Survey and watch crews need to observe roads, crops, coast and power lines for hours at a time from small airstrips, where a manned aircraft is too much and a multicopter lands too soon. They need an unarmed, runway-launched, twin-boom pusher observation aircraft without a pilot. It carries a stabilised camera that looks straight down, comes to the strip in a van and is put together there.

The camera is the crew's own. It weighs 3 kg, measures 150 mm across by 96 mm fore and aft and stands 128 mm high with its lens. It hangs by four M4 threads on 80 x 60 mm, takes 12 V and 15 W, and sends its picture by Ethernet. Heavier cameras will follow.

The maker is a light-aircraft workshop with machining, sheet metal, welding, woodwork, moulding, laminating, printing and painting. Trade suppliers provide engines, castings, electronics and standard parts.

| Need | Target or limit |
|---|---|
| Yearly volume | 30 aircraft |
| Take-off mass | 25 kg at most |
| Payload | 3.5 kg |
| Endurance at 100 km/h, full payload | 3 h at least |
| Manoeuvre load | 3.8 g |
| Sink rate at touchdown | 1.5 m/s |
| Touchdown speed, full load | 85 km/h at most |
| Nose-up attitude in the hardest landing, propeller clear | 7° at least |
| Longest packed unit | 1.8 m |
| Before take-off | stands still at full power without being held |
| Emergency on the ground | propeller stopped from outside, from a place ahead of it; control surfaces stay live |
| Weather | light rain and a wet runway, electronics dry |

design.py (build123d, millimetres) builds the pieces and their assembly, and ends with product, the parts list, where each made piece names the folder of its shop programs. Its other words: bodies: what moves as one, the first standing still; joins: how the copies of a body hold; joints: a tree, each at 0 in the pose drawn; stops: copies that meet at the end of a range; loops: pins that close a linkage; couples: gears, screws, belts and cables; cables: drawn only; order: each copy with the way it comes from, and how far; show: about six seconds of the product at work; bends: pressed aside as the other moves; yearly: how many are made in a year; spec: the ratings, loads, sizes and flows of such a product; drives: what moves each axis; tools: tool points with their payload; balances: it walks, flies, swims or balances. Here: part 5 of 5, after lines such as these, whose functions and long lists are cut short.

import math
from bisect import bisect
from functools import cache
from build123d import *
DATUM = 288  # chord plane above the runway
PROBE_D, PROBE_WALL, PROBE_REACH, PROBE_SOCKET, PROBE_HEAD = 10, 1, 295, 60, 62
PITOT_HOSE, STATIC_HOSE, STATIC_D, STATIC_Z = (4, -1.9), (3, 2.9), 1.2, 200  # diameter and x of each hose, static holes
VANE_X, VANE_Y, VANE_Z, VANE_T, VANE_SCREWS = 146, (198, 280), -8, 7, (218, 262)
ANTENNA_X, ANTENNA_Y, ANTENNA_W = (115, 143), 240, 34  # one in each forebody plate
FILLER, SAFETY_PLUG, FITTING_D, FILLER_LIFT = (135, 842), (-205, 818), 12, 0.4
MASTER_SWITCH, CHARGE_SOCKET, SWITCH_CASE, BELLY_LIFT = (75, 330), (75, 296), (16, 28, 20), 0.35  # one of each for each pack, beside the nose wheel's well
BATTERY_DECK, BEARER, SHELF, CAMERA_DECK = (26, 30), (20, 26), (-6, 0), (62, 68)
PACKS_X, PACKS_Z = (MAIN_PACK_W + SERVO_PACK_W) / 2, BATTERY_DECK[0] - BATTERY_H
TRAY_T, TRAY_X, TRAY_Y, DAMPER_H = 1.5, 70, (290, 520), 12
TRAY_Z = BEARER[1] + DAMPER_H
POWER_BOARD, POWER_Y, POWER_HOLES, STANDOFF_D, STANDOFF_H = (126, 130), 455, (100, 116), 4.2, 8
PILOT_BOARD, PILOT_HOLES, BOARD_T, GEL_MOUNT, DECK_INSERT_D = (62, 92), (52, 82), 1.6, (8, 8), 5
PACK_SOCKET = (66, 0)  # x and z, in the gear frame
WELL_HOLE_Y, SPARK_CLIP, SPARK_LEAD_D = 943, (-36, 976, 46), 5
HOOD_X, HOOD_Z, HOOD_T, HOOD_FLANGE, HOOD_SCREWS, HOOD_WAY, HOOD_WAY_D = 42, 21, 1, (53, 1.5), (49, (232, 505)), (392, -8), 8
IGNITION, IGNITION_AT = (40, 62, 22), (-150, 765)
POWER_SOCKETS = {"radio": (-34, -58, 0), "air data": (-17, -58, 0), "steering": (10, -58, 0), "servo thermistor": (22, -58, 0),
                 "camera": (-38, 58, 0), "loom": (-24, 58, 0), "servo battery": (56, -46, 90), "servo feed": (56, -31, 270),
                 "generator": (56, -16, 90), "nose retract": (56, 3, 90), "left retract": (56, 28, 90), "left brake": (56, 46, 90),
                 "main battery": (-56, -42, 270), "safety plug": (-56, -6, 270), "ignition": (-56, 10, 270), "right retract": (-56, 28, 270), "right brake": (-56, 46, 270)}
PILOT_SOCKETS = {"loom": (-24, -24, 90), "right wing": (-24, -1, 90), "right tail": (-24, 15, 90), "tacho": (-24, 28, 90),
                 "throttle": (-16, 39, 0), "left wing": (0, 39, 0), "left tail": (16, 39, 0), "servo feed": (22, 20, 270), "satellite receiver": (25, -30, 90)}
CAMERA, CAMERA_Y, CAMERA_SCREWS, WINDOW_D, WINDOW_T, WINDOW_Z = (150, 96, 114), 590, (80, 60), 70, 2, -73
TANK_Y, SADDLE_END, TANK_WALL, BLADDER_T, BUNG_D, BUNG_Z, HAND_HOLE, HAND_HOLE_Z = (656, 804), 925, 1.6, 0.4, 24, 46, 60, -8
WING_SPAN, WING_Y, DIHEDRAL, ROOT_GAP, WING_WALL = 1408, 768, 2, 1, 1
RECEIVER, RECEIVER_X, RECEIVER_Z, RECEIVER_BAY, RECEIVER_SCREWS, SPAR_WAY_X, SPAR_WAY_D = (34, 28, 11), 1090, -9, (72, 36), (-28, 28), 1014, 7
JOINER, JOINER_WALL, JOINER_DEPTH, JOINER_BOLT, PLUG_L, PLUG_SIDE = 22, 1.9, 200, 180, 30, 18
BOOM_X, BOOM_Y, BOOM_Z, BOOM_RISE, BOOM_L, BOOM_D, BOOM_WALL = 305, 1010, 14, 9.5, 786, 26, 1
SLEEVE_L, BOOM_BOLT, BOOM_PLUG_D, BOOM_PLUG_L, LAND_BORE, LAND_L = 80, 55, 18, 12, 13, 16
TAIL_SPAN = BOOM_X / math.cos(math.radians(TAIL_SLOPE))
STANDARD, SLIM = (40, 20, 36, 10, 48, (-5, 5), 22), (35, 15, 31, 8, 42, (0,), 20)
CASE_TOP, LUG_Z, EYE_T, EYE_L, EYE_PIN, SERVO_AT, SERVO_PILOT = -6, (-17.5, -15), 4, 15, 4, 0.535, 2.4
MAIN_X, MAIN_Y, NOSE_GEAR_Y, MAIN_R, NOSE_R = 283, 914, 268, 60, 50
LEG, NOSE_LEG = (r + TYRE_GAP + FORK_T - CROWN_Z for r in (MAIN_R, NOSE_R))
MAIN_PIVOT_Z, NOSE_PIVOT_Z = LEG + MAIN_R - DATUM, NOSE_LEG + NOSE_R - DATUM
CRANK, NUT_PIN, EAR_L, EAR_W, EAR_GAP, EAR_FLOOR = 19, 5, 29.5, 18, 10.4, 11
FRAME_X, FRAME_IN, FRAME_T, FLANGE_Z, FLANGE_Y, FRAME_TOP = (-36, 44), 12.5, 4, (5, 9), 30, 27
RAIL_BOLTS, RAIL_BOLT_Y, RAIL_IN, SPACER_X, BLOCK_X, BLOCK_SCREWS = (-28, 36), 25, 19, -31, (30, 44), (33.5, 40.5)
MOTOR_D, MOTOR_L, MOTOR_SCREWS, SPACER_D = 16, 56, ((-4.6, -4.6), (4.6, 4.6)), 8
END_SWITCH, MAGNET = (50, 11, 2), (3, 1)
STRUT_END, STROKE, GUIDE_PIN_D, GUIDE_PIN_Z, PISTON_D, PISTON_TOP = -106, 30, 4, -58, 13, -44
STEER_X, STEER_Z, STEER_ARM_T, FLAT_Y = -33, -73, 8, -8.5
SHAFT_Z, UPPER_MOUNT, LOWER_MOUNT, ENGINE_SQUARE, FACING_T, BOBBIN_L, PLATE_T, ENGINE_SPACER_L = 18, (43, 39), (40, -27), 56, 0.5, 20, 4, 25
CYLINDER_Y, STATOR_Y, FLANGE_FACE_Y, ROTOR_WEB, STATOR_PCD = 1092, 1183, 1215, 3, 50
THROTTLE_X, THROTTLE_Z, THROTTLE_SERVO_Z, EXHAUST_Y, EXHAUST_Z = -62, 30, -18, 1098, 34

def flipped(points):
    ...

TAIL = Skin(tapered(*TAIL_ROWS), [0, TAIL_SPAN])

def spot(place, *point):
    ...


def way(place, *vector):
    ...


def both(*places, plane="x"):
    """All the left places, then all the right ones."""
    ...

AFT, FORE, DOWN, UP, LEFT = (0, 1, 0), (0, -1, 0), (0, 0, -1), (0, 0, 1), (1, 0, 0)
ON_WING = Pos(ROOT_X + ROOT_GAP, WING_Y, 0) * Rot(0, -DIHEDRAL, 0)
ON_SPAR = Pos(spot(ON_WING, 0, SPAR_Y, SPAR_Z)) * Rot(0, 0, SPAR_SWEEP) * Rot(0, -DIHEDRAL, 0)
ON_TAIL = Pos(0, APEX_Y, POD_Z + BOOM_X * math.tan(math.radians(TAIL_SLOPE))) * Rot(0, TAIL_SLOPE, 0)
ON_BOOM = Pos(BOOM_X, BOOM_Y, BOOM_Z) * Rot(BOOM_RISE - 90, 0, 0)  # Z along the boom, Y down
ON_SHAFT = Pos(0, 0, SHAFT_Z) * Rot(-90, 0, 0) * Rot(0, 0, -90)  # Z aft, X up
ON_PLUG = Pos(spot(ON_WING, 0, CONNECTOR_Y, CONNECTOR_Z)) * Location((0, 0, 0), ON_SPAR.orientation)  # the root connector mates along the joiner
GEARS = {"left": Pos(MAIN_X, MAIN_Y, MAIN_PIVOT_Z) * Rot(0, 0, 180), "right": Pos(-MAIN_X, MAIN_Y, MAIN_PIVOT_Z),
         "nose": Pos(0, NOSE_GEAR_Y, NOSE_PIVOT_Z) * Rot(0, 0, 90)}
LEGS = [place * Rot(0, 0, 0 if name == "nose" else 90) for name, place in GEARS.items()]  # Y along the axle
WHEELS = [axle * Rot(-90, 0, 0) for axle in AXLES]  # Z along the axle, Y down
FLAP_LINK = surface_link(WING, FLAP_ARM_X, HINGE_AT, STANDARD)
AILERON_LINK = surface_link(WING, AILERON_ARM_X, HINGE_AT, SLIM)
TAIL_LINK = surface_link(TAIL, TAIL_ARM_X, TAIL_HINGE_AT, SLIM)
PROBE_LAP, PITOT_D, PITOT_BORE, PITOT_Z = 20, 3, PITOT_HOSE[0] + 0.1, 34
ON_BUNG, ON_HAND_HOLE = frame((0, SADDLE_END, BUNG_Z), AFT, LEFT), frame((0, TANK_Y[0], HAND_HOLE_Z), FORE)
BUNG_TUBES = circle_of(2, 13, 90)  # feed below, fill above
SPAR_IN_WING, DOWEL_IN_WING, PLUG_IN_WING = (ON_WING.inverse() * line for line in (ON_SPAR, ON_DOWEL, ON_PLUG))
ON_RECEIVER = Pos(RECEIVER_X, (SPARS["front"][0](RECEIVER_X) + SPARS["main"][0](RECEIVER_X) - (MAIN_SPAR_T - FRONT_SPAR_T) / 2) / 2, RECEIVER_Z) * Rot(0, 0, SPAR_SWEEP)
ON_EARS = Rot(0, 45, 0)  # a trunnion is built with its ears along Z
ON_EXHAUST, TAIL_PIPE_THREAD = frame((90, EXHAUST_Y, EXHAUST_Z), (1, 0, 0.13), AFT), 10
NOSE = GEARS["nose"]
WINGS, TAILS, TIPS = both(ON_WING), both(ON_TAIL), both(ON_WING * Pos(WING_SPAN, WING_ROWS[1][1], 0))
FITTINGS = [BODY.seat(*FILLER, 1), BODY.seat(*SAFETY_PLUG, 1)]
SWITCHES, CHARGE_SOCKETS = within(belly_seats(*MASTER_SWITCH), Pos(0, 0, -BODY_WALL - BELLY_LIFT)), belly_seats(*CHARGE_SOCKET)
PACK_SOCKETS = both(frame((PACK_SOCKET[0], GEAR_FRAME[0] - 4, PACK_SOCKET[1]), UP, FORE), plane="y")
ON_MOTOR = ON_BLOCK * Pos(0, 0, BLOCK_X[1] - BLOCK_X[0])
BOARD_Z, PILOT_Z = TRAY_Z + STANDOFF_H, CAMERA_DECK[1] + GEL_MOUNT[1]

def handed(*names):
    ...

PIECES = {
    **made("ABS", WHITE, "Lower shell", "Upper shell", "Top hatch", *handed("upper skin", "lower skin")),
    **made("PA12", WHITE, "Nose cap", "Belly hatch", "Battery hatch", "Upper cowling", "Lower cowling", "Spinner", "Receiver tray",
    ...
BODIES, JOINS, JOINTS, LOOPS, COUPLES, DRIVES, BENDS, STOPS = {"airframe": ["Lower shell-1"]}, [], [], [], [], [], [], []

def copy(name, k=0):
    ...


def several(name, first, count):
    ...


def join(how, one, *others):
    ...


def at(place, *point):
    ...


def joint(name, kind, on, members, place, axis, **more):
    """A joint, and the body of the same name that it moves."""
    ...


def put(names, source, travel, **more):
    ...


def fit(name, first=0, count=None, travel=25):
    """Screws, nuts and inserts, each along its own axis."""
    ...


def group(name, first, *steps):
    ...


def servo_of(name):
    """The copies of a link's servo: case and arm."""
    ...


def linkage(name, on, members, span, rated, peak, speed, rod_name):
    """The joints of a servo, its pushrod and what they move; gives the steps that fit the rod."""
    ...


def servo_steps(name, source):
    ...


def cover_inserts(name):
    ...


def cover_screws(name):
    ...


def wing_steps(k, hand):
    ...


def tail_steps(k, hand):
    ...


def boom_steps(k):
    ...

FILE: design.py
def gear_steps(k, name):
    """One retract with its leg and wheel, built on the bench and bolted in from below."""
    base, leg, wheel, nose = GEARS[name], LEGS[k], WHEELS[k], name == "nose"
    fold, pivot, axle = way(base, 1, 0, 0), way(base, 0, 1, 0), way(wheel)
    one = lambda piece: copy(piece, k)
    strut, spring, spring_rod, tyre = (copy(f"Nose {piece}") if nose else copy(f"Main {piece}", k) for piece in ("strut", "spring", "spring rod", "tyre"))
    guides, bushes, inner, outer, spacers = (several(piece, 2 * k, 2) for piece in ("Guide bush", "Pivot bush", "Bearing inner ring", "Bearing outer ring", "Axle spacer"))
    fork = several("Nose fork leg", 0, 2) if nose else several("Main fork leg", 2 * k, 2)
    sprung = [strut, *guides, one("Guide pin"), spring_rod]
    brake = [] if nose else [one("Brake coil"), one("Brake disc")]
    join("press", one("Near side frame"), bushes[0])
    join("press", one("Far side frame"), bushes[1])
    join("press", strut, one("Guide pin"), *guides)
    join("glue", one("Piston"), one("Bump ring"))
    join("glue", one("Drive nut"), one("Nut magnet"))
    join("glue", one("Near side frame"), one("End switch"))
    join("press", one("Wheel hub"), *outer)
    join("glue", one("Wheel hub"), tyre)

    gear, carrier = f"{name} gear", "steering" if nose else f"{name} gear"
    case, _, first, count = servo_of("steering")
    riding = ["Steering bracket-1", "Steering bush-1", case, *several("Servo screw", first, count), *several("Nose strut screw", 0, 2)] if nose else [*sprung, *several("Main strut screw", 2 * k, 2)]
    joint(gear, "hinge", "airframe", [one("Trunnion"), one("Pivot pin"), one("Pivot screw"), *riding], base, -pivot, range=[0, 90])
    joint(f"{name} nut", "slide", "airframe", [one("Drive nut"), one("Nut magnet")], base * Pos(CRANK, 0, CRANK), -fold, range=[0, 2 * CRANK])
    joint(f"{name} lead screw", "hinge", "airframe", [one("Lead screw")], base * ON_MOTOR, fold)
    LOOPS.append({"between": [gear, f"{name} nut"], "type": "slot", "at": at(base, CRANK, 0, CRANK), "axis": list(pivot), "along": list(way(base * ON_EARS))})
    COUPLES.append({"follows": f"{name} lead screw", "drive": f"{name} nut", "ratio": 360, "between": [one("Lead screw"), one("Drive nut")]})
    DRIVES.append({"joint": gear, "by": [one("Retract motor"), one("Lead screw")], "rated": 8, "peak": 12, "speed": 15})
    if nose:
        join("press", one("Trunnion"), "Steering bush-1")
        steering = linkage("steering", gear, [*sprung, "Steering arm-1", "Set screw-1"], [-30, 30], 2.5, 3.5, 200, "Steering pushrod-1")
        arm = [put("Steering arm-1", DOWN, 50), *fit("Set screw", travel=8)]
        upper = [group("steering head", one("Trunnion"), put("Steering bush-1", DOWN, 30)), put("@steering head", UP, 30),
                 put("Steering bracket-1", -fold, 30), *fit("Nose strut screw", travel=30), *servo_steps("steering", DOWN), *steering]
    else:
        arm, upper = [], [put(one("Trunnion"), UP, 30), *fit("Main strut screw", 2 * k, 2, 12)]
    unsprung = [one("Piston"), spring, one("Bump ring"), *fork, one("Axle"), one("Axle nut"), one("Bearing spacer"), *inner, *spacers, *several("Fork screw", 4 * k, 4)]
    joint(f"{name} fork", "slide", carrier, unsprung + ([] if nose else [brake[0], *several("Brake screw", 2 * k, 2)]), leg * Pos(0, 0, STRUT_END), UP,
          range=[0, STROKE], holds_by="load")  # the runway pushes it in, and the spring's gas out again
    joint(f"{name} wheel", "hinge", f"{name} fork", [one("Wheel hub"), tyre, *outer, *brake[1:]], wheel, LEFT)
    STOPS.extend({"joint": f"{name} fork", "at": end, "between": [one("Guide pin"), one("Piston")]} for end in (0, STROKE))
    STOPS.extend({"joint": f"{name} nut", "at": end, "between": [one("Drive nut"), one("Near side frame")]} for end in (0, 2 * CRANK))
    BENDS.append([one("Bump ring"), strut])

    wheel_group = group(f"{name} wheel", one("Wheel hub"), put(tyre, axle, 40), put([inner[0], outer[0]], axle, 20), put(one("Bearing spacer"), -axle, 25),
                        put([inner[1], outer[1]], -axle, 20), *([put(brake, -axle, 25)] if brake else []), *fit("Axle spacer", 2 * k, 2))
    drive_group = group(f"{name} drive", one("Motor block"), put(one("Thrust washer"), fold, 10), put([one("Retract motor"), one("Lead screw")], fold, 80),
                        *fit("Motor screw", 2 * k, 2, 20), put(one("Drive nut"), -fold, 55), put(one("Nut magnet"), -pivot, 5))
    strut_group = group(f"{name} strut", strut, put(guides[1], DOWN, 70), put(guides[0], DOWN, 15), *arm)
    frames = [group(f"{name} {side} frame", one(f"{side} side frame"), put(bush, -source, 8)) for side, bush, source in zip(("Near", "Far"), bushes, (-pivot, pivot))]
    steps = [put([spring, spring_rod], DOWN, 100), *(put(half, DOWN, 10) for half in fork), *fit("Fork screw", 4 * k, 4, 90), put(one("Bump ring"), UP, 100),
             strut_group, put(f"@{name} strut", UP, 70), put(one("Guide pin"), pivot, 25), *upper,
             put(one("Pivot pin"), pivot, 35), *fit("Pivot screw", k, 1, 30), wheel_group, put(f"@{name} wheel", DOWN, 90), put(one("Axle"), -axle, 65), *fit("Axle nut", k, 1, 12),
             *([] if nose else fit("Brake screw", 2 * k, 2, 12)), drive_group, put(f"@{name} drive", way(base * ON_EARS), 30), *frames,
             put(f"@{name} Near frame", -pivot, 10), *fit("Frame screw", 6 * k + 1, 2, 12), put(one("Frame spacer"), pivot, 25), *fit("Frame screw", 6 * k, 1, 12),
             put(f"@{name} Far frame", pivot, 10), *fit("Frame screw", 6 * k + 3, 3, 12), put(one("End switch"), -pivot, 5)]
    past_servo = {"path": [[0, 0, -8], list(fold * 64), [0, 0, -260]]}
    bolted = [put(several("Rail washer", 0, 4), UP, 120), *fit("Rail bolt", travel=120), {"put": several("Rail nut", 0, 2), **past_servo}, *fit("Rail nut", 2, 2, 60)]
    return [group(f"{name} retract", one("Piston"), *steps), put(f"@{name} retract", DOWN, 100), *(bolted if nose else fit("Rail screw", 4 * k, 4, 60))]


def centre_steps():
    """The main wheels' well, the spar box with its ribs, rails and wing joiners, and the walls of the retracts' bays."""
    join("glue", "Main well-1", "Lower shell-1", *several("Inner rib", 0, 2))
    join("press", "Main well-1", "Well plug-1")
    walls = [several(f"{end} retract wall", 0, 2) for end in ("Front", "Rear")]
    steps = [put("Rear spar web-1", AFT, 20), put("Centre tube-2", UP, 40), put("Front spar web-1", FORE, 20), put(several("Inner rib", 0, 2), UP, 80), *fit("Rib grommet", travel=8)]
    for k, (line, rib, hard_point) in enumerate(zip(both(ON_SPAR, plane="y"), *(map(copy, handed(name)) for name in ("stub rib", "hard point")))):
        out, rails, root = way(line, 1, 0, 0), several("Main rail", 2 * k, 2), copy("Boom root", k)
        join("glue", copy("Centre tube", k), "Front spar web-1", "Rear spar web-1", rib)
        join("glue", copy("Inner rib", k), "Front spar web-1", "Rear spar web-1", *rails)
        join("glue", rib, *rails, hard_point, copy("Wing socket", k))
        join("glue", root, hard_point, copy("Boom socket", 2 * k))
        join("glue", copy("Wing joiner", k), copy("Joiner plug", k))
        join("glue", walls[0][k], "Rear spar web-1", "Lower shell-1", "Upper shell-1")
        join("glue", walls[1][k], copy("Inner rib", k), "Lower shell-1", "Upper shell-1")
        mount = group(f"boom mount {k + 1}", root, put(copy("Boom socket", 2 * k), way(ON_BOOM), 90), put(hard_point, (1 - 2 * k, 0, 0), 10), *fit("Cheek screw", k, 1, 15))
        steps += [put(rails, (1 - 2 * k, 0, 0), 20), put(rib, out, 20), mount, put(f"@boom mount {k + 1}", UP, 30), *fit("Tang screw", 2 * k, 2, 15), *fit("Root screw", k, 1, 30),
                  put(copy("Wing socket", k), out, 20), put(copy("Wing joiner", k), out, JOINER_DEPTH + 10), put(copy("Joiner plug", k), out, 40)]
    return [group("spar box", "Centre tube-1", *steps, *fit("Web bolt", travel=45), *fit("Web nut", travel=14)),
            group("main well", "Main well-1", put("Well plug-1", DOWN, 8)), put("@main well", UP, 120), put("@spar box", UP, 120), put([*walls[0], *walls[1]], UP, 60)]


def skeleton_steps():
    """Frames, rails and decks of the forebody, slotted together and lowered into the shell."""
    lengthwise, walls = [*several("Nose rail", 0, 2), *several("Tray bearer", 0, 2)], several("Well wall", 0, 2)
    sockets = ["Main pack socket-1", "Servo pack socket-1"]
    join("glue", "Gear frame-1", *lengthwise, "Battery deck-1", *sockets)
    join("glue", "Camera frame-1", *lengthwise, "Camera deck-1")
    join("glue", "Tank frame-1", "Camera deck-1", "Shelf-1", *several("Inner rib", 0, 2))
    join("glue", "Nose frame-1", "Battery deck-1")
    join("glue", "Shelf-1", "Inner rib-2")
    for k, wall in enumerate(walls):
        join("glue", copy("Inner rib", k), "Firewall-1")
        join("glue", wall, lengthwise[k], "Gear frame-1", "Camera frame-1", "Lower shell-1")
    join("press", "Fuel tank-1", *several("Tank insert", 0, 4), "Fuel bladder-1", "Hand hole plug-1")
    join("press", "Fuel bladder-1", "Tank bung-1")
    join("press", "Camera deck-1", *several("Deck insert", 0, 4))
    tank = group("tank", "Fuel tank-1", *fit("Tank insert", travel=8), {"put": ["Fuel bladder-1"], "in_place": "opened"}, put("Tank bung-1", AFT, 25),
                 put("Hand hole plug-1", FORE, 10), put("Tank frame-1", FORE, 20), *fit("Tank screw"))
    return [group("skeleton", "Camera frame-1", put(lengthwise, FORE, 10), put("Gear frame-1", FORE, 10), put(sockets, FORE, 15), put(walls, DOWN, 70), put("Battery deck-1", FORE, 10), put("Nose frame-1", FORE, 10),
                  put("Camera deck-1", AFT, 10), *fit("Deck insert", travel=10), tank, put("@tank", AFT, 10), put("Shelf-1", AFT, 10)), put("@skeleton", UP, 200)]


def equipment_steps():
    """All that goes in, and comes out again, by the hatches of the closed body."""
    join("press", "Avionics tray-1", *several("Standoff", 0, 4))
    join("glue", "Avionics tray-1", "Radio-1", "Air data sensor-1")
    join("glue", "Shelf-1", "Ignition module-1")
    join("tie", "Battery strap-1", "Battery deck-1", "Main battery-1", "Servo battery-1")
    return [group("avionics", "Avionics tray-1", put(several("Standoff", 0, 4), DOWN, 10), put(["Radio-1", "Air data sensor-1"], UP, 20)),
            put("@avionics", UP, 100), *fit("Tray screw"), put("Power board-1", UP, 80), *fit("Board screw"), *fit("Gel mount"),
            put("Camera-1", DOWN, 160), *fit("Camera screw", travel=14), put(["Flight controller-1", "Ignition module-1"], UP, 80), *fit("Controller screw"),
            put("Main battery-1", DOWN, 100), put("Servo battery-1", DOWN, 100), {"put": ["Battery strap-1"], "in_place": "tied"}]


def switch_steps():
    """Each pack's master switch goes into the belly from inside, and its charge socket from outside."""
    switches = [put(copy("Master switch", k), -way(seat), 30) for k, seat in enumerate(SWITCHES)]
    sockets = [put(copy(f"{pack} charge socket"), way(seat), 20) for pack, seat in zip(("Servo", "Main"), CHARGE_SOCKETS)]
    return [*switches, *fit("Switch nut"), *sockets, *fit("Socket nut")]


def plate_steps(k, hand):
    plate, out = copy(f"{hand} forebody plate"), 1 - 2 * k
    join("glue", plate, copy("Antenna", k))
    return [group(f"{hand} plate", plate, put(copy("Antenna", k), (-out, 0, 0), 45)), put(f"@{hand} plate", (out, 0, -0.1), 20)]


def nose_steps():
    join("press", "Nose cap-1", *several("Cap insert", 0, 4))
    join("glue", "Probe tube-1", "Nose cap-1", "Probe head-1")
    return [group("nose", "Nose cap-1", *fit("Cap insert", travel=8), put("Probe tube-1", FORE, 70), put("Probe head-1", FORE, 30)), put("@nose", FORE, 20), *fit("Cap screw", travel=12)]


def closing_steps():
    """The upper shell with its ledges and fittings, then the boom fairings."""
    ledges = ["Front hatch ledge-1", "Rear hatch ledge-1", *map(copy, handed("front ledge", "rear ledge"))]
    inside = ["Nose frame-1", "Gear frame-1", "Tank frame-1", "Firewall-1", *several("Inner rib", 0, 2), *map(copy, handed("stub rib", "bay wall", "body tape"))]
    join("glue", "Lower shell-1", "Upper shell-1", "Belly ledge-1", "Battery ledge-1", "Camera frame-1", *inside)
    join("glue", ledges[1], "Camera frame-1")
    join("glue", "Upper shell-1", *inside, *ledges)
    join("press", ledges[0], *several("Hatch insert", 0, 2))
    join("press", ledges[1], *several("Hatch insert", 2, 4))
    steps = [group("upper shell", "Upper shell-1", put(ledges, DOWN, 120), *fit("Hatch insert", travel=8), *(step for name in handed("front panel", "rear panel") for step in cover_inserts(name)),
                   put("Fuel filler-1", way(FITTINGS[0]), 20), put("Safety plug-1", way(FITTINGS[1]), 20), *fit("Panel nut")), put("@upper shell", UP, 150)]
    for k, fairing in enumerate(map(copy, handed("boom fairing"))):
        join("glue", fairing, "Upper shell-1", "Lower shell-1", copy("Boom root", k))
        steps.append(put(fairing, way(ON_BOOM), 220))
    return steps


def power_steps():
    """The engine has no starter of its own; a hand-held one turns the spinner through a 700 shaft."""
    turning = ["Crankshaft-1", "Generator rotor-1", "Spinner backplate-1", "Propeller-1", "Propeller washer-1", "Spinner-1", *several("Propeller bolt", 0, 4), *several("Spinner screw", 0, 3)]
    joint("propeller", "hinge", "airframe", turning, ON_SHAFT * Pos(0, 0, FLANGE_FACE_Y), AFT)
    DRIVES.append({"joint": "propeller", "by": ["Engine-1", "Crankshaft-1"], "rated": 2.8, "peak": 3.2, "speed": 51000})
    join("press", "Upper cowling-1", *several("Cowl insert", 0, 4))
    unit = group("power unit", "Engine plate-1", *servo_steps("throttle", AFT), *fit("Engine spacer"), put(["Engine-1", "Crankshaft-1", "Throttle lever-1"], AFT, 30), *fit("Engine bolt", travel=40),
                 *linkage("throttle", "airframe", ["Throttle lever-1"], [-37.5, 37.5], 0.5, 2.4, 300, "Throttle pushrod-1"))
    exhaust = group("exhaust", "Muffler-1", put("Heat shield-1", LEFT, 40), *fit("Shield screw", travel=10))
    return [unit, put("@power unit", AFT, 120), *fit("Mount screw", travel=11), exhaust, put("@exhaust", UP, 120), *fit("Lock washer", travel=5), *fit("Muffler screw", travel=16),
            put("Generator stator-1", AFT, 120), *fit("Stator screw"), put("Generator rotor-1", AFT, 110), put("Spinner backplate-1", AFT, 80),
            put("Propeller-1", AFT, 40), put("Propeller washer-1", AFT, 20), *fit("Propeller bolt", travel=75), put("Spinner-1", AFT, 60), *fit("Spinner screw", travel=12),
            group("cowling", "Upper cowling-1", *fit("Cowl insert", travel=30)), put("@cowling", UP, 130), put("Lower cowling-1", DOWN, 80),
            *fit("Front cowl screw", travel=55), *fit("Rear cowl screw", travel=30), put("Tail pipe-1", way(ON_EXHAUST), 25)]


join("glue", "Firewall-1", "Firewall facing-1")
join("glue", "Belly hatch-1", "Camera window-1")
ORDER = [{"put": ["Lower shell-1"]}, put(["Belly ledge-1", "Battery ledge-1"], UP, 100), *cover_inserts("Belly hatch"), *cover_inserts("Battery hatch"),
         put(map(copy, handed("body tape")), UP, 100), *plate_steps(0, "Left"), *plate_steps(1, "Right"), *fit("Plate screw", travel=10), *switch_steps(), *centre_steps(), *skeleton_steps(),
         group("firewall", "Firewall-1", put("Firewall facing-1", AFT, 10), *fit("Firewall grommet", travel=12), *fit("Rubber mount"), *fit("Firewall washer"), *fit("Firewall screw")),
         put("@firewall", UP, 120), put(map(copy, handed("bay wall")), UP, 60), *nose_steps(), *gear_steps(2, "nose"), *fit("Damper"), *fit("Damper nut", travel=8),
         group("hood", "Well hood-1", put("Hood grommet-1", LEFT, 8)), put("@hood", UP, 130), *fit("Hood screw", travel=12), *closing_steps(),
         *gear_steps(0, "left"), *gear_steps(1, "right"), *equipment_steps(), *power_steps(),
         group("belly hatch", "Belly hatch-1", put("Camera window-1", UP, 10)), put("@belly hatch", DOWN, 30), *cover_screws("Belly hatch"),
         put("Battery hatch-1", DOWN, 30), *cover_screws("Battery hatch"),
         put(["Top hatch-1", *map(copy, handed("front panel", "rear panel"))], UP, 30), *fit("Hatch screw", travel=10),
         *(step for name in handed("front panel", "rear panel") for step in cover_screws(name)), *boom_steps(0), *boom_steps(1),
         group("tail", "Apex joiner-1", tail_steps(0, "Left"), put("@Left tail", way(ON_TAIL, 1, 0, 0), 60), tail_steps(1, "Right"), put("@Right tail", way(TAILS[1], -1, 0, 0), 60), *fit("Apex screw", travel=15)),
         put("@tail", way(ON_BOOM), 100), *fit("Boom bolt", 1, 1, 12), *fit("Boom bolt", 3, 1, 12), *wing_steps(0, "Left"), *wing_steps(1, "Right")]

# ---------------------------------------------------------------- cables and hoses

WIRE, FUEL_HOSE, UNIT_TOP = "black rubber", "yellow plastic", TRAY_Z + TRAY_T


def lead(d, finish, *corners, right=False):
    """A cable through its corners, each rounded; a body's name among them carries all that follows the next bend."""
    points, bodies = [], ["airframe"]
    for corner in corners:
        if isinstance(corner, str):
            bodies[-1] = corner
        else:
            points.append(Vector(corner))
            bodies.append(bodies[-1])
    points = [Vector(-p.X if right else p.X, p.Y, p.Z + DATUM) for p in points]
    ways = [(b - a).normalized() for a, b in zip(points, points[1:])]
    through = [[bodies[0], list(points[0]), list(ways[0])]]
    for k, (before, after) in enumerate(zip(ways, ways[1:]), 1):
        reach = 3.2 * d * math.tan(math.radians(before.get_angle(after)) / 2) + 0.5
        through += [[bodies[k - 1], list(points[k] - before * reach), list(before)], [bodies[k], list(points[k] + after * reach), list(after)]]
    return {"d": d, "finish": finish, "through": through + [[bodies[-1], list(points[-1]), list(ways[-1])]]}


def from_power(name, z, *then):
    """Up from a socket of the power board; the places that follow are x and z beside it."""
    x, y, _ = POWER_SOCKETS[name]
    return [(x, POWER_Y + y, BOARD_Z + BOARD_T + 1), (x, POWER_Y + y, z), *((u, POWER_Y + y, w) for u, w in then)]


def from_pilot(name, z):
    x, y, _ = PILOT_SOCKETS[name]
    return [(x, CAMERA_Y + y, height) for height in (PILOT_Z + BOARD_T + 1, z)]


def past_camera(x, y):
    """Over the camera's left shoulder and down into a lane through the tank frame."""
    return [(50, y, 90), (88, y, 66), (x, y, 21)]


def from_ignition(dx, end, z, reach):
    """Out of the ignition module's front (-1) or rear (1) face."""
    return [(IGNITION_AT[0] + dx, IGNITION_AT[1] + end * (IGNITION[1] / 2 + k), z) for k in (0, reach)]


def placed(place, *points):
    return [spot(place, *point) for point in points]


def from_bung(k, y):
    """From the inner or outer end of one of the bung's tubes, along it to y."""
    x, _, z = spot(ON_BUNG, *BUNG_TUBES[k], 0)
    return [(x, SADDLE_END + (18 if y > SADDLE_END else -8), z), (x, y, z)]


def to_air_data(x, port):
    """From the probe's socket, through the battery deck, to a port of the sensor."""
    return [(x, 80, 0), (x, 108, 40), (x + 6, 230, 44), (port, 280, 46), (port, 301, 46)]


def switch_lead(gear):
    """From a retract's end switch, between frame and rail and over the screw heads, to the plug at its motor's end."""
    y, end = -FRAME_IN - FRAME_T - 1.2, BLOCK_X[1] + MOTOR_L - 3
    return lead(2, WIRE, *placed(GEARS[gear], (END_SWITCH[0] / 2, y, CRANK + 4.3), (50, y, CRANK + 4.3), (70, y, CRANK - 1), (end, y, CRANK - 1), (end, -6.5, CRANK)))


def pack_leads(d, socket, z, right=False):
    """A pack's lead to its socket, on to its master switch and from there to the power board, and its charge socket's, given for the left."""
    (x, level), front, back = PACK_SOCKET, spot(PACK_SOCKETS[0]).Y, spot(PACK_SOCKETS[0], -13, 0, 0).Y
    terminal = lambda u, v, reach: placed(SWITCHES[0], (u, v, -SWITCH_CASE[2]), (u, v, -SWITCH_CASE[2] - reach))
    board = flipped(from_power(socket, z)) if right else from_power(socket, z)
    runs = [(d, (PACKS_X, 180, level), (x, 180, level), (x, front, level)),
            (d, (x, back, level), (x, 280, level), *terminal(-3, -8, 26)[::-1]),
            (d, *terminal(-3, 8, 22), (84, 362, 4), (84, 372, 60), *board[::-1]),
            (3, *placed(CHARGE_SOCKETS[0], (0, 0, -14), (0, 0, -34)), *terminal(4, -8, 12)[::-1])]
    return [lead(size, "red rubber", *corners, right=right) for size, *corners in runs]


def side_leads(side):
    """The leads that both sides have, given for the left."""
    right = side == "right"
    tail = lambda x: TAIL.hinge(x, 0.45)[0]
    socket = lambda name, z: flipped(from_pilot(f"right {name}", z)) if right else from_pilot(f"left {name}", z)
    plug = lambda y: spot(PLUG_IN_WING, 13, y, 0)
    return [
        lead(3.5, WIRE, *from_power("left retract", 62, (84, 62), (84, 14)), (100, 520, 14), (104, 640, 15), (101.5, 700, 15), (101.5, 780, 15), (103, 815, 26), (108, 850, 24),
             (140, 884, 12), (192, 884, 11), (192, 906, 8), right=right),
        lead(2.5, WIRE, *from_power("left brake", 58, (77, 58), (77, 22)), (92, 520, 20), (104, 640, 20.5), (101.5, 700, 20.5), (101.5, 780, 20.5), (106, 815, 30), (116, 848, 27),
             (150, 867, 10), (200, 867, 10), (235, 867, -10), (MAIN_X, 867, -10), f"{side} gear", (MAIN_X, 895, MAIN_PIVOT_Z), (MAIN_X, 895.5, -65), (MAIN_X - 6, 901, -95),
             (MAIN_X - 6, 901, -115), f"{side} fork", (MAIN_X - 21, 896, -165), (MAIN_X - 20, 895.5, MAIN_PIVOT_Z - LEG + 17), right=right),
        lead(4, WIRE, *socket("wing", 97), *past_camera(118, 589 if right else 620), (118, 810, 21),
             (148, 838, 23), (148, 877, 13), (290, 877, 10), *placed(ON_PLUG, (-26, 0, 0), (-13 - ROOT_GAP / 4, 0, 0)), right=right),
        lead(2.5, WIRE, *socket("tail", 89), *past_camera(126, 605 if right else 631), (126, 804, 21), (155, 830, 24),
             (155, 860, 23), (155, 935, 17), (158, 977, 3), (270, 975, 3), *placed(ON_BOOM, (0, 0, -36), (0, 0, -BOOM_PLUG_L)), right=right),
        lead(2.5, WIRE, *placed(ON_BOOM, (0, -3, BOOM_PLUG_L), (0, -3, BOOM_L - BOOM_PLUG_L)), right=right),
        lead(2.5, WIRE, *placed(ON_BOOM, (0, 3, BOOM_L + BOOM_PLUG_L), (0, 3, BOOM_L + 30)), *placed(ON_TAIL, tail(TAIL_SPAN - 2), tail(338)),
             spot(ON_TAIL * TAIL_LINK.case, 0, -2, CASE_TOP - SLIM[2]), right=right),
        lead(2.5, WIRE, *placed(ON_WING, plug(3), (30, 117, 10), (60, 127, 6), (200, 134, 6), (235, 127, 9), (297, 127, 8)),
             spot(ON_WING * FLAP_LINK.case, -2, -STANDARD[3], -38), right=right),
        lead(2.5, WIRE, *placed(ON_WING, plug(-2), (30, 112, 10), (60, 122, 4), (200, 129, 3), (235, 121, 8), (310, 125, 9), (360, 141, 4), (510, 152, 4),
                                (660, 162, 4), (695, 156, 6), (747, 159, 6)), spot(ON_WING * AILERON_LINK.case, -2, -SLIM[3], -33), right=right),
    ]


# Rails. 24 V, 4 A: the generator, behind a 7 A fuse. It feeds a 12.3 V and an 8.3 V converter, 5 A each, and a 2 A charger for each pack.
# Each converter has a diode at its input, as the chargers have, so that no pack feeds back through it to the other rail while the generator stands.
# A charger holds its current, then its voltage, until its timer ends the charge; the pack's thermistor stops it under 0 C and over 40 C, and so can the processor.
# 12 V: the converter, or the main battery through a 10 A fuse and a diode. 8.4 V: the converter, and the servo battery through a 20 A fuse and two diodes.
# Each pack plugs into a keyed socket over the battery hatch, and reaches the power board through a master switch under the belly; its charge socket lies on the pack's side of that switch.
# 5 V, 3 A: from 12 V, for the flight controller and the air data sensor; the flight controller also runs from 8.4 V alone.
# 3.3 V: the power board's processor has a regulator of its own on 12 V, and that rail stays on the board. Each retract's encoder and end switch have another, which
# limits a short to 0.4 A, and their four signals come in through 10 k each, so a crushed lead loses that leg's sensors and nothing else.
# Each branch has a fuse of its own: retracts 7 A, ignition 2 A, radio 2 A, camera 3 A, brakes 2 A, each servo 3.15 A, loom 1 A, air data sensor 0.25 A.
# No plug fits a socket of another voltage: radio, camera and ignition have three different Micro-Fit housings, 5 V and CAN have XH, and sensors PH.
# The safety plug's two poles cut the ignition and all three retract motors; the gear is raised only above flying speed.
# Retract motors, 1.9 A peak, their encoders and their up and down switches: a DRV8871 bridge and four inputs each, by the eight-core retract leads.
# Brakes, 0.7 A: a MOSFET each, by the brake leads. Two give 100 N at the tyres, against 80 N of static thrust.
# Ignition, 0.5 A: a high-side MOSFET; its Hall sensor and plug have leads of their own, and its tacho lead goes to the flight controller.
# Servos, 3 A peak: seven hang on the flight controller, whose XT30 feed bears 30 A peak, by the wing, tail and throttle leads; the steering servo hangs on the power board.
# The loom carries 5 V and CAN between the boards. Camera control and air data sensor are on CAN.
# The satellite receiver has a serial line to the flight controller and a current-limited 5 V from it, by four pins of the left wing's connector.
# the radio has a serial line for commands, and a coaxial lead to each antenna.
# The spark-plug lead is tied to the post on the main well and has a grommet to itself, as the fuel hose has; the two stay 20 apart.
# Leads end in keyed plugs, are tied to the frames and ribs that they pass and are sealed into their grommets, and hoses have clips; these are left undrawn
CABLES = [
    *pack_leads(4, "main battery", 67, right=True), *pack_leads(5, "servo battery", 70),
    lead(2, WIRE, *from_power("servo thermistor", 62), (60, 384, 60), (76, 360, 52), (78, 250, 32), (72, 232, PACK_SOCKET[1]), spot(PACK_SOCKETS[0], -13, 6, 0)),
    lead(5, "red rubber", *from_power("servo feed", 74), (64, 470, 74), (64, 560, 74), (64, CAMERA_Y + PILOT_SOCKETS["servo feed"][1], PILOT_Z + 4),
         (PILOT_BOARD[0] / 2, CAMERA_Y + PILOT_SOCKETS["servo feed"][1], PILOT_Z + BOARD_T)),
    lead(3, WIRE, *from_power("radio", 67), (-26, 368, 67), (-26, 368, UNIT_TOP + 16)),
    lead(3.5, "blue plastic", (-40, 360, UNIT_TOP + 16), (-40, 360, 75), (-67, 420, 75), (-67, 572, 75), (-67, 572, CAMERA_DECK[0])),  # video
    *(lead(1.8, WIRE, (x, 315, 52), (x, 283, 52), (side * 84, 280, 46), (side * 86, ANTENNA_Y, VANE_Z), (side * ANTENNA_X[0], ANTENNA_Y, VANE_Z)) for side, x in ((1, -26), (-1, -40))),
    lead(3, WIRE, *from_pilot("satellite receiver", 90), *past_camera(134, CAMERA_Y + PILOT_SOCKETS["satellite receiver"][1]), (134, 796, 21), (161, 822, 24), (161, 872, 15), (200, 872, 14),
         (290, 872, 10), *placed(ON_PLUG, (-26, -5, 0), (-13 - ROOT_GAP / 4, -5, 0))),
    lead(3, WIRE, *placed(ON_WING, spot(PLUG_IN_WING, 13, -6, 0), (30, 108, 10), (60, 116, 4), (200, 124, 2), (310, 126, 2), (360, 136, 4), (510, 147, 4), (660, 157.5, 4), (695, 155, 1), (765, 160, 1),
                          (820, 171, 3), (985, 187, 3), (SPAR_WAY_X - 1, 187, 3), (SPAR_WAY_X + 1, 153, 3), *placed(ON_RECEIVER, (-40, 9, 8), (-RECEIVER[0] / 2, 9, 8)))),
    lead(3, WIRE, *from_power("air data", 64), (-8, 330, 64), (13, 312, 64), (13, 312, UNIT_TOP + 12)),
    lead(3.5, WIRE, *from_power("camera", 75, (-62, 75)), (-62, 556, 75), (-62, 556, CAMERA_DECK[0])),
    lead(3.5, WIRE, *from_power("nose retract", 62, (80, 62), (80, HOOD_WAY[1])), (80, *HOOD_WAY), (0, *HOOD_WAY), (0, NOSE_GEAR_Y + BLOCK_X[1] + MOTOR_L, NOSE_PIVOT_Z + CRANK)),
    *map(switch_lead, GEARS),
    lead(2.5, WIRE, *from_power("steering", 73), (0, 330, 72), (-20, 290, 68), (-74, 274, 42), (-74, NOSE_GEAR_Y, NOSE_PIVOT_Z), "nose gear",
         *placed(NOSE, (0, 40, 0), (-10, 40, -20), (STEER_X, 40, -36), (STEER_X, 30, -36))),
    lead(4, WIRE, *from_power("loom", 95.5), *from_pilot("loom", 95.5)[::-1]),
    lead(4, "red rubber", *from_power("generator", 64, (86, 64), (86, 0)), (92, 520, 0), (105, 630, 9.5), (104, 665, 9.5), (101.5, 700, 9), (100.5, 785, 9), (99, 822, 19),
         (86, 860, 23), (80, 945, 23), (14, 982, 15), (14, 1041, 14), (8, 1041, -24), (0, STATOR_Y - 1, -30), (0, STATOR_Y - 1, SHAFT_Z - 31)),
    lead(3.5, "red rubber", *from_power("safety plug", 64, (-88, 64), (-88, 2)), (-112, 520, 4), (-122, 620, 14), (-140, 670, 14), (-205, 760, 16), (-205, 785, 21),
         (SAFETY_PLUG[0], SAFETY_PLUG[1] - FITTING_D / 2, 21)),
    lead(3, WIRE, *from_power("ignition", 60, (-80, 60), (-80, 4)), (-94, 520, 2), (-113, 640, 12), (-122, 690, 12), *from_ignition(10, -1, 10, 22)[::-1]),
    lead(SPARK_LEAD_D, WIRE, *from_ignition(10, 1, 15, 14), (-100, 850, 18), (-86, 880, 30), (-84, 940, 32), (-58, *SPARK_CLIP[1:]), (0, *SPARK_CLIP[1:]), (0, 1041, 37.5), (0, 1041, 90)),
    lead(2.5, WIRE, *from_ignition(-2, 1, 16, 12), (-128, 848, 15), (-112, 870, 15), (-100, 884, 20), (-96, 950, 20), (-84, 987, 12), (-2, 987, -4), (-2, 1040, -4), (-6, 1040, -22), (-6, 1160, -22), (0, 1160, 0)),
    lead(2.5, WIRE, *from_pilot("tacho", 89), *flipped(past_camera(140, 618)), (-140, 670, 21), *from_ignition(0, -1, 16, 22)[::-1]),
    lead(2.5, WIRE, *from_pilot("throttle", 88), (-6, 641, 88), *past_camera(111, 640), (112, 860, 19), (100, 884, 20), (94, 950, 19), (84, 987, 12), (2, 987, -11), (2, 1014, -11), (THROTTLE_X + 30, 1014, -6), (THROTTLE_X + SLIM[1] / 2, 1014, 4)),
    *side_leads("left"), *side_leads("right"),
    lead(PITOT_HOSE[0], "clear", (0, PROBE_HEAD - PROBE_REACH - PITOT_Z, 0), (0, -240, 0), (PITOT_HOSE[1], -200, 0), *to_air_data(PITOT_HOSE[1], 18)),
    lead(STATIC_HOSE[0], "clear", (STATIC_HOSE[1], PROBE_SOCKET, 0), *to_air_data(STATIC_HOSE[1], 26)),
    lead(5, FUEL_HOSE, *from_bung(0, 951), (-14, 982, 16), (-14, 1037, 16), (-58, 1037, 22), (-58, 1037, 58), (-58, 1072, 58), (-58, 1072, THROTTLE_Z + 10)),
    lead(5, FUEL_HOSE, *from_bung(1, 961), (60, 961, 42), (96, 940, 28), (FILLER[0], 872, 26), (FILLER[0], FILLER[1] + FITTING_D / 2, 27)),
    lead(5, FUEL_HOSE, *from_bung(0, 890), (0, 790, 38), (0, 765, -57)),  # the weighted pickup, on the bladder's floor
    lead(5, FUEL_HOSE, *from_bung(1, 900), (0, 860, 58), (0, 780, 72), (0, 700, 80)),  # the fill line ends under its roof, where it draws off the air
]

product = {
    "name": "Twin-boom pusher observation UAV",
    "yearly": 30,
    "pieces": PIECES,
    "bodies": BODIES,
    "joins": JOINS,
    "joints": JOINTS,
    "loops": LOOPS,
    "couples": COUPLES,
    "stops": STOPS,
    "bends": BENDS,
    "drives": DRIVES,
    "cables": CABLES,
    "order": ORDER,
    "balances": True,
    "tools": [{"on": "Camera deck-1", "at": [0, CAMERA_Y, DATUM + CAMERA_DECK[0]], "payload_kg": 3.5}],  # the camera as drawn is 3 kg of this load, and the balance needs it aboard
    "show": [{"move": {"propeller": 720, "throttle": 30, "steering": 25, "nose wheel": 360, "left wheel": 300, "right wheel": 300}, "seconds": 1, "steady": True},
             {"move": {"propeller": 1800, "steering": 0, "left flap": 20, "right flap": 20, "left ruddervator": -20, "right ruddervator": -20,
                       "nose wheel": 1080, "left wheel": 900, "right wheel": 900}, "seconds": 1, "steady": True},
             {"move": {"propeller": 3960, "nose gear": 90, "left gear": 90, "right gear": 90, "left flap": 0, "right flap": 0,
                       "left ruddervator": 0, "right ruddervator": 0}, "seconds": 2, "steady": True},
             {"move": {"propeller": 5040, "throttle": 0, "left aileron": -20, "right aileron": 15, "left ruddervator": 20, "right ruddervator": -20}, "seconds": 1, "steady": True},
             {"move": {"propeller": 6120, "left aileron": 15, "right aileron": -20, "left ruddervator": -20, "right ruddervator": 20}, "seconds": 1, "steady": True},
             {"move": {"propeller": 7920, "nose gear": 0, "left gear": 0, "right gear": 0, "left aileron": 0, "right aileron": 0,
                       "left ruddervator": 0, "right ruddervator": 0}, "seconds": 1.5, "steady": True},
             {"move": {"propeller": 8280, "left fork": 25, "right fork": 25, "nose fork": 20}, "seconds": 0.5, "steady": True}],
    "spec": {"grams": 18900,
             "volts": 12,
             "loads": [*({"on": copy("Wheel hub", k), "newtons": 600, "way": list(UP)} for k in (0, 1)),  # a landing at 1.5 m/s
                       *({"on": copy("Wheel hub", k), "newtons": 770, "way": list(Vector(0, 0.8, 1).normalized())} for k in (0, 1)),  # the same with the drag of spin-up or a bump
                       {"on": "Wing tube-1", "newtons": 260, "way": list(UP), "at": at(ON_SPAR, 640, 0, 0)},  # a wing's lift at 3.8 g, less its weight
                       {"on": "Boom-1", "newtons": 41, "way": list(DOWN), "at": at(ON_BOOM, 0, 0, BOOM_L)},  # half the tail's greatest lift
                       {"on": "Spinner backplate-1", "newtons": 80, "way": list(FORE)}],  # static thrust
             "flows": [{"of": "air", "bar": 0.01, "in": at(Pos(), 0, 2 - PROBE_REACH, 0), "out": at(Pos(), 0, PROBE_HEAD - PROBE_REACH - PITOT_Z + 4, 0), "bore": 2}]},  # up to the pitot hose
}
